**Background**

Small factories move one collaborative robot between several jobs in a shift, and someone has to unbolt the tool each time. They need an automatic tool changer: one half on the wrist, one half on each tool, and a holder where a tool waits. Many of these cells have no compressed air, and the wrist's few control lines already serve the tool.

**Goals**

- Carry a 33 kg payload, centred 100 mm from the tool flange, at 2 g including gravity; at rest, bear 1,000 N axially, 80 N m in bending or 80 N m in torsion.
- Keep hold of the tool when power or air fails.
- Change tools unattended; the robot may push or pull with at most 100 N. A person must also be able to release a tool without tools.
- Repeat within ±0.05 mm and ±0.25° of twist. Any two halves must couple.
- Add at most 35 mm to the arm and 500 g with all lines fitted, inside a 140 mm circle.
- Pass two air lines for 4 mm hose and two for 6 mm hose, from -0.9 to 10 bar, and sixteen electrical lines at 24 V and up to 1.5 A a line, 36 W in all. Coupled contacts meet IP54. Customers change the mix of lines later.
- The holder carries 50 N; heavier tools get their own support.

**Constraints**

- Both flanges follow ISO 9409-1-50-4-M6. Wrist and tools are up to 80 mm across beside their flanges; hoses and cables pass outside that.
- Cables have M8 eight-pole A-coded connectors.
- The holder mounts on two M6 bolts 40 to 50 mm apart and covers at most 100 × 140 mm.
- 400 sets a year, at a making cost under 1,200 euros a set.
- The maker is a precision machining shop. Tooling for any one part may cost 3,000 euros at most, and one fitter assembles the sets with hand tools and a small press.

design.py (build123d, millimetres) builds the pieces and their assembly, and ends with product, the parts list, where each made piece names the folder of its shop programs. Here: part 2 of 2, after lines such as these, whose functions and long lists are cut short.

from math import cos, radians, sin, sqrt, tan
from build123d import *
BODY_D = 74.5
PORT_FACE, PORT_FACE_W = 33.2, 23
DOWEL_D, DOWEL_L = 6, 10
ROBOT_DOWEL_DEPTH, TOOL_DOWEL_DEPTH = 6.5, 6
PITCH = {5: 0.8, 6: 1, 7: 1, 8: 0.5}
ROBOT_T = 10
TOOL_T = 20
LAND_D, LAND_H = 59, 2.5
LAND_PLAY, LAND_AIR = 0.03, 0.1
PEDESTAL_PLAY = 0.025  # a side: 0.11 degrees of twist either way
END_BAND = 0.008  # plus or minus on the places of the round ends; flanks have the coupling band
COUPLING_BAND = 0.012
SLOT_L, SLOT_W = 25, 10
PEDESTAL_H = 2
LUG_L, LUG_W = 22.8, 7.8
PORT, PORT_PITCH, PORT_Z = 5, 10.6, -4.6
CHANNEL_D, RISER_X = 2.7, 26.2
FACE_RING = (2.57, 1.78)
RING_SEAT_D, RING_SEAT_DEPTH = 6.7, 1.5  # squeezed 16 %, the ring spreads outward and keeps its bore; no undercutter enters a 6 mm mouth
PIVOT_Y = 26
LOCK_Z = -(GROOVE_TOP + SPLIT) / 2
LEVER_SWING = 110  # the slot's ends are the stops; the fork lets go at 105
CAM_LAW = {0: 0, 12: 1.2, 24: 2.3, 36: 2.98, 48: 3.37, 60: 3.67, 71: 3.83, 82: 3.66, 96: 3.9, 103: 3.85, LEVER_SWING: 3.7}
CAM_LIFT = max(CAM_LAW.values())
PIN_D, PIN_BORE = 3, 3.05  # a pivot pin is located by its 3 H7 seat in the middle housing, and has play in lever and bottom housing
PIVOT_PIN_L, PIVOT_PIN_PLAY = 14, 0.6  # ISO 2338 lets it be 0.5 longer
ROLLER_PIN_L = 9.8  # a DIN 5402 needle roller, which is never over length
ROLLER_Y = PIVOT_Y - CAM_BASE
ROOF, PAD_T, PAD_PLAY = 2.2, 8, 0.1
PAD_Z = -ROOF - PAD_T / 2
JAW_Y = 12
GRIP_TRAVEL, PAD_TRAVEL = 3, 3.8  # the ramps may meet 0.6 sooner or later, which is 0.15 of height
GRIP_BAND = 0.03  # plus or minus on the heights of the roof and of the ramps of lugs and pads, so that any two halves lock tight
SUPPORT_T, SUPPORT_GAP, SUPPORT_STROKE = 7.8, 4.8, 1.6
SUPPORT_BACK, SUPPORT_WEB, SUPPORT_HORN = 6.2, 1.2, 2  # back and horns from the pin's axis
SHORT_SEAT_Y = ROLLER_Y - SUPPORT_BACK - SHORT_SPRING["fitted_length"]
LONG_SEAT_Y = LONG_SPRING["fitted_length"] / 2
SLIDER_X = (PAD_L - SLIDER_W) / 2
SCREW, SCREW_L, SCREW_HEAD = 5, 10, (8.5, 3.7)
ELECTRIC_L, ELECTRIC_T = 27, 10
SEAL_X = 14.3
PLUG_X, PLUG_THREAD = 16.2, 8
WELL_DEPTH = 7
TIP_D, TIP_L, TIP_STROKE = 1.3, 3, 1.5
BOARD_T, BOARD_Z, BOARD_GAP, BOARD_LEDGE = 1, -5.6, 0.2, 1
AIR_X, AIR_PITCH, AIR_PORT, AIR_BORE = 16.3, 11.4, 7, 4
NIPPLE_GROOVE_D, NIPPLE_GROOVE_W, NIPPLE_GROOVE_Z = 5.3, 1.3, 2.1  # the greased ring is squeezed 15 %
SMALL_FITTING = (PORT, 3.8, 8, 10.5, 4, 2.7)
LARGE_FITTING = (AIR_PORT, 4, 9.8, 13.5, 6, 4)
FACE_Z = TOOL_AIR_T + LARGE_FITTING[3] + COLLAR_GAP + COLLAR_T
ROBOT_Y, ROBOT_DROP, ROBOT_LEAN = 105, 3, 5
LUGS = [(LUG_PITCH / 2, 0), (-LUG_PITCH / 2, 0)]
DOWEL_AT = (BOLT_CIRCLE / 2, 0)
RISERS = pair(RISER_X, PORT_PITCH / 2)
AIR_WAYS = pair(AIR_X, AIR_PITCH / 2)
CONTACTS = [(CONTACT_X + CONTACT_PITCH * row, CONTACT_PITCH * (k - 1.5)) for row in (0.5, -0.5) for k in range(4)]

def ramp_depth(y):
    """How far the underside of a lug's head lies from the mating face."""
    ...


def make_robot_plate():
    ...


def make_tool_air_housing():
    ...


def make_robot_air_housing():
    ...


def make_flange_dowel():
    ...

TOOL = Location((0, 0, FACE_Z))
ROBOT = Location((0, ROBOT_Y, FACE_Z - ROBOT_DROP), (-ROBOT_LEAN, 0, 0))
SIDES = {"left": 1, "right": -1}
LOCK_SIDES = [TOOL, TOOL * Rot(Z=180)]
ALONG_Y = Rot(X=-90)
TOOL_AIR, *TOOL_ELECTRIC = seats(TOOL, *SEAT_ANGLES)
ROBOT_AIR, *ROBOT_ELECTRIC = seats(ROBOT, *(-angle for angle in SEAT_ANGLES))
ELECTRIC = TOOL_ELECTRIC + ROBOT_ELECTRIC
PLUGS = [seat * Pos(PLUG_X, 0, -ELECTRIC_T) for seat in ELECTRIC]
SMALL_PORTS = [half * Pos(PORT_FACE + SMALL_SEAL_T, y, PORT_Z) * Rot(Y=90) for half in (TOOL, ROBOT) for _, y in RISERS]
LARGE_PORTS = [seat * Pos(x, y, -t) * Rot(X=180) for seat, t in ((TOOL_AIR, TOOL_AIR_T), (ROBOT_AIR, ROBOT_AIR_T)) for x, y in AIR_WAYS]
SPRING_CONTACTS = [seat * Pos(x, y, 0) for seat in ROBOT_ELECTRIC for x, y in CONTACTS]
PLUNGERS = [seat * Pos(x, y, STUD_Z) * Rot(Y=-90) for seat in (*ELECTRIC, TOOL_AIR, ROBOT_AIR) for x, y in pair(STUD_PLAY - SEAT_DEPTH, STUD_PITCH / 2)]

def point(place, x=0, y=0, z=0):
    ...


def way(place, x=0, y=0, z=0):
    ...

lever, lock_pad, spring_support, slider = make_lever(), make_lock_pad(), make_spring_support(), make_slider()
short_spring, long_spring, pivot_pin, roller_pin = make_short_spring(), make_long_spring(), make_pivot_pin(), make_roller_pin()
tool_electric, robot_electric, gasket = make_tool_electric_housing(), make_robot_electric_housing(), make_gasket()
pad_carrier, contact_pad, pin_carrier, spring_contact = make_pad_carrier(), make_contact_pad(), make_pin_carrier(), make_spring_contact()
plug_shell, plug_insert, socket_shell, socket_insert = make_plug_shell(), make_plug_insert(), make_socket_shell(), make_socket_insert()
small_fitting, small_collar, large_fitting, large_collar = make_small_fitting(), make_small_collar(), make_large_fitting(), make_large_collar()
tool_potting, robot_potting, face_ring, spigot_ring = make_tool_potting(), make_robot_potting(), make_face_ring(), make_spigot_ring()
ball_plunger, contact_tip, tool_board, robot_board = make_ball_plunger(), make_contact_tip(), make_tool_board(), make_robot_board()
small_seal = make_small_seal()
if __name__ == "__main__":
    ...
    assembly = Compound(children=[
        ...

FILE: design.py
        *[side * Location((SLIDER_X, -LONG_SEAT_Y, LOCK_Z)) * ALONG_Y * long_spring for side in LOCK_SIDES],  # Long spring
        *[side * Location((SLIDER_X, 0, 0)) * slider for side in LOCK_SIDES],  # Slider
        *[TOOL * Location((x, y, FACE_RING[1] / 2 - RING_SEAT_DEPTH)) * face_ring for x, y in RISERS],  # Face ring
        ROBOT * make_robot_plate(),  # Robot plate-1
        ROBOT * Location((*DOWEL_AT, ROBOT_DOWEL_DEPTH - ROBOT_T - DOWEL_L)) * make_flange_dowel(),  # Flange dowel-1
        *[place * small_fitting for place in SMALL_PORTS],  # Small fitting
        *[place * small_collar for place in SMALL_PORTS],  # Small collar
        *[place * small_seal for place in SMALL_PORTS],  # Small seal
        TOOL_AIR * make_tool_air_housing(),  # Tool air housing-1
        ROBOT_AIR * make_robot_air_housing(),  # Robot air housing-1
        *[ROBOT_AIR * Location((x, y, NIPPLE_GROOVE_Z + NIPPLE_GROOVE_W / 2)) * spigot_ring for x, y in AIR_WAYS],  # Spigot ring
        *[place * large_fitting for place in LARGE_PORTS],  # Large fitting
        *[place * large_collar for place in LARGE_PORTS],  # Large collar
        *[seat * tool_electric for seat in TOOL_ELECTRIC],  # Tool electric housing
        *[seat * robot_electric for seat in ROBOT_ELECTRIC],  # Robot electric housing
        *[place * plug_shell for place in PLUGS[:2]],  # Plug shell
        *[place * plug_insert for place in PLUGS[:2]],  # Plug insert
        *[place * socket_shell for place in PLUGS[2:]],  # Socket shell
        *[place * socket_insert for place in PLUGS[2:]],  # Socket insert
        *[seat * Location((0, 0, BOARD_Z)) * tool_board for seat in TOOL_ELECTRIC],  # Tool board
        *[seat * Location((0, 0, BOARD_Z)) * robot_board for seat in ROBOT_ELECTRIC],  # Robot board
        *[seat * pad_carrier for seat in TOOL_ELECTRIC],  # Pad carrier
        *[seat * Location((x, y, 0)) * contact_pad for seat in TOOL_ELECTRIC for x, y in CONTACTS],  # Contact pad
        *[seat * pin_carrier for seat in ROBOT_ELECTRIC],  # Pin carrier
        *[place * spring_contact for place in SPRING_CONTACTS],  # Spring contact
        *[place * contact_tip for place in SPRING_CONTACTS],  # Contact tip
        *[seat * tool_potting for seat in TOOL_ELECTRIC],  # Tool potting
        *[seat * robot_potting for seat in ROBOT_ELECTRIC],  # Robot potting
        *[seat * Location((SEAL_X, 0, 0)) * gasket for seat in ROBOT_ELECTRIC],  # Gasket
        *[place * ball_plunger for place in PLUNGERS],  # Ball plunger
    ])

    APPROACH, PRE_LOCK, FULL_LOCK, LEAVE = 30, 12, 19, 50
    TURN_OVER, SKEW = 180 + ROBOT_LEAN, tan(radians(ROBOT_LEAN / 2))
    TURN_AT = [0, (ROBOT_Y + ROBOT_DROP * SKEW) / 2, FACE_Z + (ROBOT_Y * SKEW - ROBOT_DROP) / 2]
    GREY = "#686761 anodised aluminium"
    ALLOY = "aluminium 7075-T6"
    MODULES = ["Tool electric housing-1", "Tool electric housing-2", "Robot electric housing-1", "Robot electric housing-2", "Tool air housing-1", "Robot air housing-1"]
    HOSTS = ["Middle housing-1" if name.startswith("Tool") else "Robot plate-1" for name in MODULES]

    def copies(name, first, last):
        return [f"{name}-{k}" for k in range(first, last + 1)]

    def made(name, material, finish):
        return {name: {"folder": name.lower().replace(" ", "_"), "material": material, "finish": finish}}

    def male(d, length):
        return [{"male": True, "d": d, "pitch": PITCH[d], "from": [0, 0, 0], "to": [0, 0, length]}]

    def put(names, place, travel=20, **direction):
        return {"put": [names] if isinstance(names, str) else names, "from": way(place, **direction), "travel": travel}

    def electric_parts(k):
        """Shell, insert, board, carrier, contacts and potting of the k-th electrical module."""
        n = k % 2 + 1
        plug, block, pins, side = ("Plug", "Pad", "Contact pad", "Tool") if k < 2 else ("Socket", "Pin", "Spring contact", "Robot")
        return f"{plug} shell-{n}", f"{plug} insert-{n}", f"{side} board-{n}", f"{block} carrier-{n}", copies(pins, 8 * n - 7, 8 * n), f"{side} potting-{n}"

    def electric_joins(k):
        shell, insert, pcb, block, pins, resin = electric_parts(k)
        return [[pcb, insert, "solder"], *([pin, pcb, "solder"] for pin in pins), [resin, MODULES[k], "glue"], [block, resin, "glue"]]

    def plunger_step(k, seat):
        return put(copies("Ball plunger", 2 * k + 1, 2 * k + 2), seat, x=-1)

    def board_group(k):
        """Contact block and keyed insert are soldered on the bench; the board then drops onto its ledge, the insert into the shell."""
        shell, insert, pcb, block, pins, resin = electric_parts(k)
        tips = copies("Contact tip", 8 * k - 15, 8 * k - 8) if k >= 2 else []
        return {"group": f"contact board {k + 1}", "steps": [{"put": [pcb]}, put([block, *pins, *tips], ELECTRIC[k], z=1), put(insert, ELECTRIC[k], z=-1)]}

    def electric_group(k):
        shell, insert, pcb, block, pins, resin = electric_parts(k)
        seat = ELECTRIC[k]
        steps = [{"put": [MODULES[k]]}, plunger_step(k, seat), put(shell, seat, z=-1), put(f"@contact board {k + 1}", seat, 30, z=1), {"put": [resin], "in_place": "poured"}]
        return {"group": f"electric module {k + 1}", "steps": steps + ([put(f"Gasket-{k - 1}", seat, z=1)] if k >= 2 else [])}

    def fitting_steps(size, ports, first):
        kinds = ("fitting", "collar", "seal") if size == "Small" else ("fitting", "collar")
        return [put([f"{size} {kind}-{n}" for kind in kinds], ports[n - 1], z=1) for n in (first, first + 1)]

    def pad_group(n):
        """The short spring pinches the bearings in the window, and their pin makes the lever captive: nothing of the group is loose."""
        side = LOCK_SIDES[n - 1]
        return {"group": f"pad {n}", "steps": [
            {"put": [f"Lock pad-{n}"]}, put(f"Short spring-{n}", side, 30, y=1), {"put": [f"Spring support-{n}"], "path": [way(side, y=2), way(side, z=20)]},
            *(put([f"Bearing inner-{k}", f"Bearing outer-{k}"], side, z=z) for k, z in ((2 * n - 1, 1), (2 * n, -1))),
            put(f"Lever-{n}", side, y=1), put(f"Roller pin-{n}", side, z=1)]}

    def lock_joints(n, name):
        side = LOCK_SIDES[n - 1]
        roller = point(side, 0, ROLLER_Y, LOCK_Z)
        return [
            {"name": f"{name} lever", "type": "hinge", "on": "tool half", "moves": f"{name} lever", "at": point(side, 0, PIVOT_Y, LOCK_Z), "axis": [0, 0, SIDES[name]], "range": [0, LEVER_SWING]},
            {"name": f"{name} support", "type": "slide", "on": "tool half", "moves": f"{name} support", "at": roller, "axis": way(side, y=-1), "range": [0, CAM_LIFT + PAD_PLAY]},
            {"name": f"{name} pad", "type": "slide", "on": f"{name} support", "moves": f"{name} pad", "at": roller, "axis": way(side, y=1), "range": [0, SUPPORT_STROKE],
             "after": {f"{name} lever": LEVER_SWING / 2}},
            {"name": f"{name} roller", "type": "hinge", "on": f"{name} support", "moves": f"{name} roller", "at": roller, "axis": [0, 0, 1]}]

    def lock_stops(n, name):
        return [
            *({"joint": f"{name} lever", "at": at, "between": [f"Lever-{n}", f"Roller pin-{n}"]} for at in (0, LEVER_SWING)),
            {"joint": f"{name} pad", "at": 0, "between": [f"Lock pad-{n}", f"Bearing outer-{2 * n}"]}]

    def grip_faces(*points):
        return [{"at": list(at), "place": GRIP_BAND} for at in points]

    def coupling_fit(play, land_r, z, grips):
        """Slots or pedestals, and the faces that the pads grip, placed from the mating face and the land's circle."""
        flanks = [[x + side * (SLOT_W / 2 - play), 0, z] for x, _ in LUGS for side in (1, -1)]
        ends = [[x, side * (SLOT_L / 2 - play), z] for x, _ in LUGS for side in (1, -1)]
        land = [-land_r, 0, -z]
        return {"datums": [[0, (LAND_D + BODY_D) / 4, 0], land, flanks[0]],
                "features": [{"at": land, "size": "js7"}, *({"at": at, "place": COUPLING_BAND} for at in flanks),
                             *({"at": at, "size": "js7", "position": 2 * END_BAND} for at in ends), *grips]}

    RAMP_Y = (JAW_Y - GRIP_TRAVEL + LUG_L / 2) / 2
    LUG_RAMPS = grip_faces(*((x, side * RAMP_Y, ramp_depth(RAMP_Y)) for x, _ in LUGS for side in (1, -1)))
    PAD_RAMPS = grip_faces(*((x, RAMP_Y + GRIP_TRAVEL, -ramp_depth(RAMP_Y)) for x, _ in LUGS))
    NUMBERED = list(enumerate(SIDES, 1))
    BEARING = {"bought": "ball bearing 618/3 3x7x2", "material": "bearing steel 100Cr6", "finish": "steel"}
    PAD_BLOCK = "target contact block 2x4, 2.54 pitch, gold, 30 V 3 A"
    PIN_BLOCK = "spring-loaded contact block 2x4, 2.54 pitch, gold, 30 V 3 A"
    PLUG, SOCKET = (f"M8 8-pin A-coded connector insert, {sex}, PCB tails, with sealing ring, 30 V 1.5 A" for sex in ("male", "female"))
    PLUG_SHELL, SOCKET_SHELL = (f"screw-in shell of a two-piece M8 panel connector, {sex}" for sex in ("male", "female"))
    SMALL, LARGE = (f"push-in fitting {size} mm hose, inner hexagon, sealed, 10 bar" for size in ("M5 for 4", "M7 for 6"))
    RESIN = {"bought": "epoxy potting resin", "material": "epoxy resin", "finish": "#55534e plastic"}

    # Electrics: no rail of its own. The wrist's tool socket (24 V; 30 V and 1.5 A a line at most) feeds each robot-side M8 socket;
    # eight lines run through socket, board and spring contacts, which press on the pads, then board and M8 plug. There is no motor, sensor or stop button.
    product = {
        "name": "Automatic cobot tool changer with fork holder",
        "yearly": 400,
        "part_of": "collaborative robot",
        "stands": False,
        "mounted": ["Holder-1"],
        "pieces": {
            **made("Holder", "stainless steel 304", "polished stainless steel"),
            **made("Robot plate", ALLOY, GREY),
            **made("Middle housing", ALLOY, GREY),
            **made("Bottom housing", ALLOY, GREY),
            **made("Lever", "alloy steel 42CrMo4", "blackened steel"),
            **made("Lock pad", "alloy steel 42CrMo4", "blackened steel"),
            **made("Spring support", "phosphor bronze", "bronze"),
            **made("Slider", "acetal (POM)", "black plastic"),
            **made("Short spring", "spring steel", "steel"),
            **made("Long spring", "spring steel", "steel"),
            **made("Tool electric housing", ALLOY, GREY),
            **made("Robot electric housing", ALLOY, GREY),
            **made("Tool air housing", ALLOY, GREY),
            **made("Robot air housing", ALLOY, GREY),
            **made("Gasket", "rubber NBR", "black rubber"),
            **made("Tool board", "FR4", "green plastic"),
            **made("Robot board", "FR4", "green plastic"),
            "Housing screw": {"bought": "six-lobe cheese head screw ISO 14580 M5x10, 8.8, with thread-locking patch", "material": "steel", "finish": "zinc steel", "threads": male(SCREW, -SCREW_L)},
            "Pivot pin": {"bought": f"ISO2338 {PIN_D}x{PIVOT_PIN_L}"},
            "Roller pin": {"bought": f"needle roller DIN 5402 {PIN_D}x{ROLLER_PIN_L}, hardened and ground", "material": "bearing steel 100Cr6", "finish": "steel"},
            "Flange dowel": {"bought": f"ISO2338 {DOWEL_D}x{DOWEL_L}"},
            "Bearing inner": BEARING,
            "Bearing outer": BEARING,
            "Face ring": {"bought": "ORING 2.57x1.78", "material": "silicone", "finish": "#9fb0c8 rubber"},
            "Spigot ring": {"bought": "ORING 5x1", "material": "rubber NBR", "finish": "black rubber"},
            "Small fitting": {"bought": SMALL, "material": "brass", "finish": "nickel", "grams": 3, "threads": male(PORT, -SMALL_FITTING[1])},
            "Small collar": {"bought": SMALL, "material": "acetal (POM)", "finish": "#0a8fe0 plastic", "grams": 0.2},
            "Small seal": {"bought": SMALL, "material": "PA6", "finish": "black plastic"},
            "Large fitting": {"bought": LARGE, "material": "brass", "finish": "nickel", "grams": 5, "threads": male(AIR_PORT, -LARGE_FITTING[1])},
            "Large collar": {"bought": LARGE, "material": "acetal (POM)", "finish": "#0a8fe0 plastic", "grams": 0.3},
            "Plug shell": {"bought": PLUG_SHELL, "material": "brass", "finish": "nickel", "grams": 3, "threads": male(PLUG_THREAD, ELECTRIC_T - WELL_DEPTH)},
            "Plug insert": {"bought": PLUG, "material": "PA6", "finish": "black plastic", "grams": 0.6},
            "Socket shell": {"bought": SOCKET_SHELL, "material": "brass", "finish": "nickel", "grams": 3.4, "threads": male(PLUG_THREAD, ELECTRIC_T - WELL_DEPTH)},
            "Socket insert": {"bought": SOCKET, "material": "PA6", "finish": "black plastic", "grams": 0.7},
            "Pad carrier": {"bought": PAD_BLOCK, "material": "PBT-GF30", "finish": "black plastic", "grams": 0.2},
            "Contact pad": {"bought": PAD_BLOCK, "material": "brass", "finish": "gold"},
            "Pin carrier": {"bought": PIN_BLOCK, "material": "PBT-GF30", "finish": "black plastic", "grams": 0.1},
            "Spring contact": {"bought": PIN_BLOCK, "material": "brass", "finish": "gold"},
            "Contact tip": {"bought": PIN_BLOCK, "material": "brass", "finish": "gold"},
            "Tool potting": {**RESIN, "grams": 1},
            "Robot potting": {**RESIN, "grams": 0.7},
            "Ball plunger": {"bought": "press-fit spring ball plunger 4x5 with collar, heavy spring, 6 to 12 N", "material": "stainless steel 304", "finish": "steel", "grams": 0.3},
        },
        "bodies": {
            "holder": ["Holder-1"],
            "tool half": [
                "Middle housing-1", "Bottom housing-1", "Tool air housing-1", *copies("Housing screw", 1, 4), *copies("Contact pad", 1, 16),
                *copies("Ball plunger", 1, 4), *copies("Ball plunger", 9, 10),
                *(f"{name}-{n}" for n in (1, 2) for name in ("Pivot pin", "Slider", "Long spring", "Face ring", "Small fitting", "Small collar", "Small seal", "Large fitting", "Large collar",
                                                             "Tool electric housing", "Plug shell", "Plug insert", "Tool board", "Pad carrier", "Tool potting"))],
            **{f"{name} lever": [f"Lever-{n}"] for n, name in NUMBERED},
            **{f"{name} support": [f"Spring support-{n}", *copies("Bearing outer", 2 * n - 1, 2 * n)] for n, name in NUMBERED},
            **{f"{name} pad": [f"Lock pad-{n}", f"Short spring-{n}"] for n, name in NUMBERED},
            **{f"{name} roller": [f"Roller pin-{n}", *copies("Bearing inner", 2 * n - 1, 2 * n)] for n, name in NUMBERED},
            **{f"contact {k}": [f"Contact tip-{k}"] for k in range(1, 17)},
            "robot half": [
                "Robot plate-1", "Flange dowel-1", "Robot air housing-1", *copies("Spring contact", 1, 16), *copies("Ball plunger", 5, 8), *copies("Ball plunger", 11, 12),
                *(f"{name}-{n}" for n in (3, 4) for name in ("Small fitting", "Small collar", "Small seal", "Large fitting", "Large collar")),
                *(f"{name}-{n}" for n in (1, 2) for name in ("Robot electric housing", "Socket shell", "Socket insert", "Robot board", "Pin carrier", "Robot potting", "Gasket", "Spigot ring"))],
        },
        "joins": [
            ["Flange dowel-1", "Robot plate-1", "press"],
            *([f"Face ring-{n}", "Middle housing-1", "press"] for n in (1, 2)),
            *([f"Ball plunger-{k + 1}", MODULES[k // 2], "press"] for k in range(12)),
            *([f"Ball plunger-{k + 1}", HOSTS[k // 2], "snap"] for k in range(12)),  # a sprung ball in a hole, which a hand pulls out again
            *(join for k in range(4) for join in electric_joins(k)),
            *([f"Gasket-{n}", f"Robot electric housing-{n}", "glue"] for n in (1, 2)),
        ],
        "joints": [
            {"name": "holder slide", "type": "slide", "on": "holder", "moves": "tool half", "at": point(TOOL, z=LOCK_Z), "axis": [1, 0, 0], "range": [0, LEAVE], "comes_out": True},
            *(joint for n, name in NUMBERED for joint in lock_joints(n, name)),
            {"name": "joining", "type": "turn-slide", "on": "tool half", "moves": "robot half", "at": TURN_AT, "axis": [0, 0, 1], "about": [1, 0, 0],
             "range": {"slide": [0, APPROACH], "turn": [0, TURN_OVER]}, "after": {"joining.slide": APPROACH}, "loose": True},
            *({"name": f"contact {k}", "type": "slide", "on": "robot half", "moves": f"contact {k}", "at": point(place), "axis": way(place, z=-1),
               "range": [0, TIP_STROKE]} for k, place in enumerate(SPRING_CONTACTS, 1)),
        ],
        "stops": [{"joint": "holder slide", "at": 0, "between": ["Middle housing-1", "Holder-1"]}, *(stop for n, name in NUMBERED for stop in lock_stops(n, name))],
        "followers": [
            # The fork moves the levers between 4 and 105 degrees; beyond, the springs urge them on to their stops
            *({"joint": f"{name} lever", "between": [f"Lever-{n}", "Holder-1"], "pushed": True} for n, name in NUMBERED),
            # The closed cam slot carries the roller pin both ways
            *({"joint": f"{name} support", "between": [f"Roller pin-{n}", f"Lever-{n}"], "pushed": True} for n, name in NUMBERED),
            *({"joint": f"{name} pad", "between": [f"Lock pad-{n}", "Robot plate-1", f"Slider-{n}"], "toward": -1} for n, name in NUMBERED),
            *({"joint": f"contact {row + k}", "between": [f"Contact tip-{row + k}", f"Contact pad-{row + 5 - k}"], "toward": -1} for row in range(0, 16, 4) for k in range(1, 5)),
        ],
        "bends": [[f"Gasket-{n}", f"Tool electric housing-{n}"] for n in (1, 2)],
        "springs": [
            *({"copy": f"Short spring-{n}", "from": [f"{name} pad", point(LOCK_SIDES[n - 1], 0, SHORT_SEAT_Y, PAD_Z)],
               "to": [f"{name} support", point(LOCK_SIDES[n - 1], 0, ROLLER_Y - SUPPORT_BACK, PAD_Z)]} for n, name in NUMBERED),
            *({"copy": f"Long spring-{n}", "from": ["left pad", point(TOOL, SIDES[name] * SLIDER_X, LONG_SEAT_Y, LOCK_Z)],
               "to": ["right pad", point(TOOL, SIDES[name] * SLIDER_X, -LONG_SEAT_Y, LOCK_Z)]} for n, name in NUMBERED),
        ],
        "order": [
            *(board_group(k) for k in range(4)),
            *(electric_group(k) for k in range(4)),
            {"group": "tool air module", "steps": [{"put": ["Tool air housing-1"]}, plunger_step(4, TOOL_AIR), *fitting_steps("Large", LARGE_PORTS, 1)]},
            {"group": "robot air module", "steps": [{"put": ["Robot air housing-1"]}, plunger_step(5, ROBOT_AIR), *fitting_steps("Large", LARGE_PORTS, 3),
                                                    put(copies("Spigot ring", 1, 2), ROBOT_AIR, z=1)]},
            pad_group(1), pad_group(2),
            {"group": "lock", "steps": [{"put": ["@pad 1"]}, put(copies("Long spring", 1, 2), TOOL, y=-1), put(copies("Slider", 1, 2), TOOL, 30, y=-1), put("@pad 2", TOOL, y=-1)]},
            {"put": ["Middle housing-1"]}, put("@lock", TOOL, z=-1), put(copies("Pivot pin", 1, 2), TOOL, z=-1),
            put("Holder-1", TOOL, z=-1),
            put("Bottom housing-1", TOOL, z=-1), put(copies("Housing screw", 1, 4), TOOL, z=-1),
            put(copies("Face ring", 1, 2), TOOL, z=1), *fitting_steps("Small", SMALL_PORTS, 1),
            *(put(f"@{module}", TOOL, 40, z=1) for module in ("electric module 1", "electric module 2", "tool air module")),
            {"group": "robot half", "steps": [
                {"put": ["Robot plate-1"]}, put("Flange dowel-1", ROBOT, z=-1), *fitting_steps("Small", SMALL_PORTS, 3),
                *(put(f"@{module}", ROBOT, 40, z=1) for module in ("electric module 3", "electric module 4", "robot air module"))]},
            put("@robot half", TOOL, 40, z=1),
        ],
        "show": [
            {"move": {"joining.slide": APPROACH, "joining.turn": TURN_OVER}, "seconds": 1.2},
            {"move": {"joining.slide": 0}, "seconds": 0.8},
            {"move": {"holder slide": PRE_LOCK}, "seconds": 2.6, "steady": True},
            {"move": {"holder slide": FULL_LOCK}, "seconds": 1.4, "steady": True},
            {"move": {"holder slide": LEAVE}, "seconds": 0.8},
        ],
        "tolerances": {
            "Robot plate": coupling_fit(PEDESTAL_PLAY, LAND_D / 2 + LAND_PLAY, PEDESTAL_H / 4, LUG_RAMPS),
            "Middle housing": coupling_fit(0, LAND_D / 2, -PEDESTAL_H / 4, grip_faces((0, RAMP_Y, -ROOF))),
            "Lock pad": {"datums": [[0, RAMP_Y, -ROOF]], "features": PAD_RAMPS},
        },
        "carries": [{"on": ["Bottom housing-1"], "newtons": 50}],
        "tools": [{"on": "Bottom housing-1", "at": point(TOOL, z=-TOOL_T), "payload_kg": 33}],
        # Coupled, the changer is rated 33 kg, 1000 N axial and 80 N m. The load runs from the tool through bottom housing, screws and the
        # middle housing's roof onto the pads, and by their four jaws onto the lugs' heads. Should a ramp slip, the support bottoms
        # and the cam, past its crest, holds the pad. Opening, the cam slot draws a wedged pad back with 100 N. Parked, the holder
        # is rated 50 N; greased, sliding takes 40 N out and 36 N in.
        "spec": {
            "grams": 396 + 220,  # both halves with six modules, and the holder
            "volts": 24, "watts": 36, "ip": 54,  # passed on, not used; only the electrical modules are sealed, and only when mated
            "mates": [["Bottom housing-1", "PCD 50"], ["Bottom housing-1", "M6"], ["Robot plate-1", "PCD 50"]],
            "work": [
                {"drive": "holder slide", "by": "arm", "out": "left support", "travel": CAM_LAW[LEVER_SWING]},
                *({"drive": f"{name} lever", "by": "finger", "out": f"{name} support", "travel": CAM_LAW[LEVER_SWING]} for name in SIDES)],
            "loads": [
                *({"joint": f"{name} lever", "newtons": 100} for name in SIDES),
                *({"in": f"{name}-1", "bar": 10} for name in ("Middle housing", "Robot plate", "Tool air housing", "Robot air housing"))],
            "flows": [
                *({"of": "air", "bar": 10, "in": point(half, PORT_FACE + SMALL_FITTING[3], y, PORT_Z), "out": point(half, x, y, -2), "bore": CHANNEL_D}
                  for half in (TOOL, ROBOT) for x, y in RISERS),
                *({"of": "air", "bar": 10, "in": point(seat, x, y, -TOOL_T), "out": point(seat, x, y, -1), "bore": AIR_BORE}
                  for seat in (TOOL_AIR, ROBOT_AIR) for x, y in AIR_WAYS)],
        },
    }
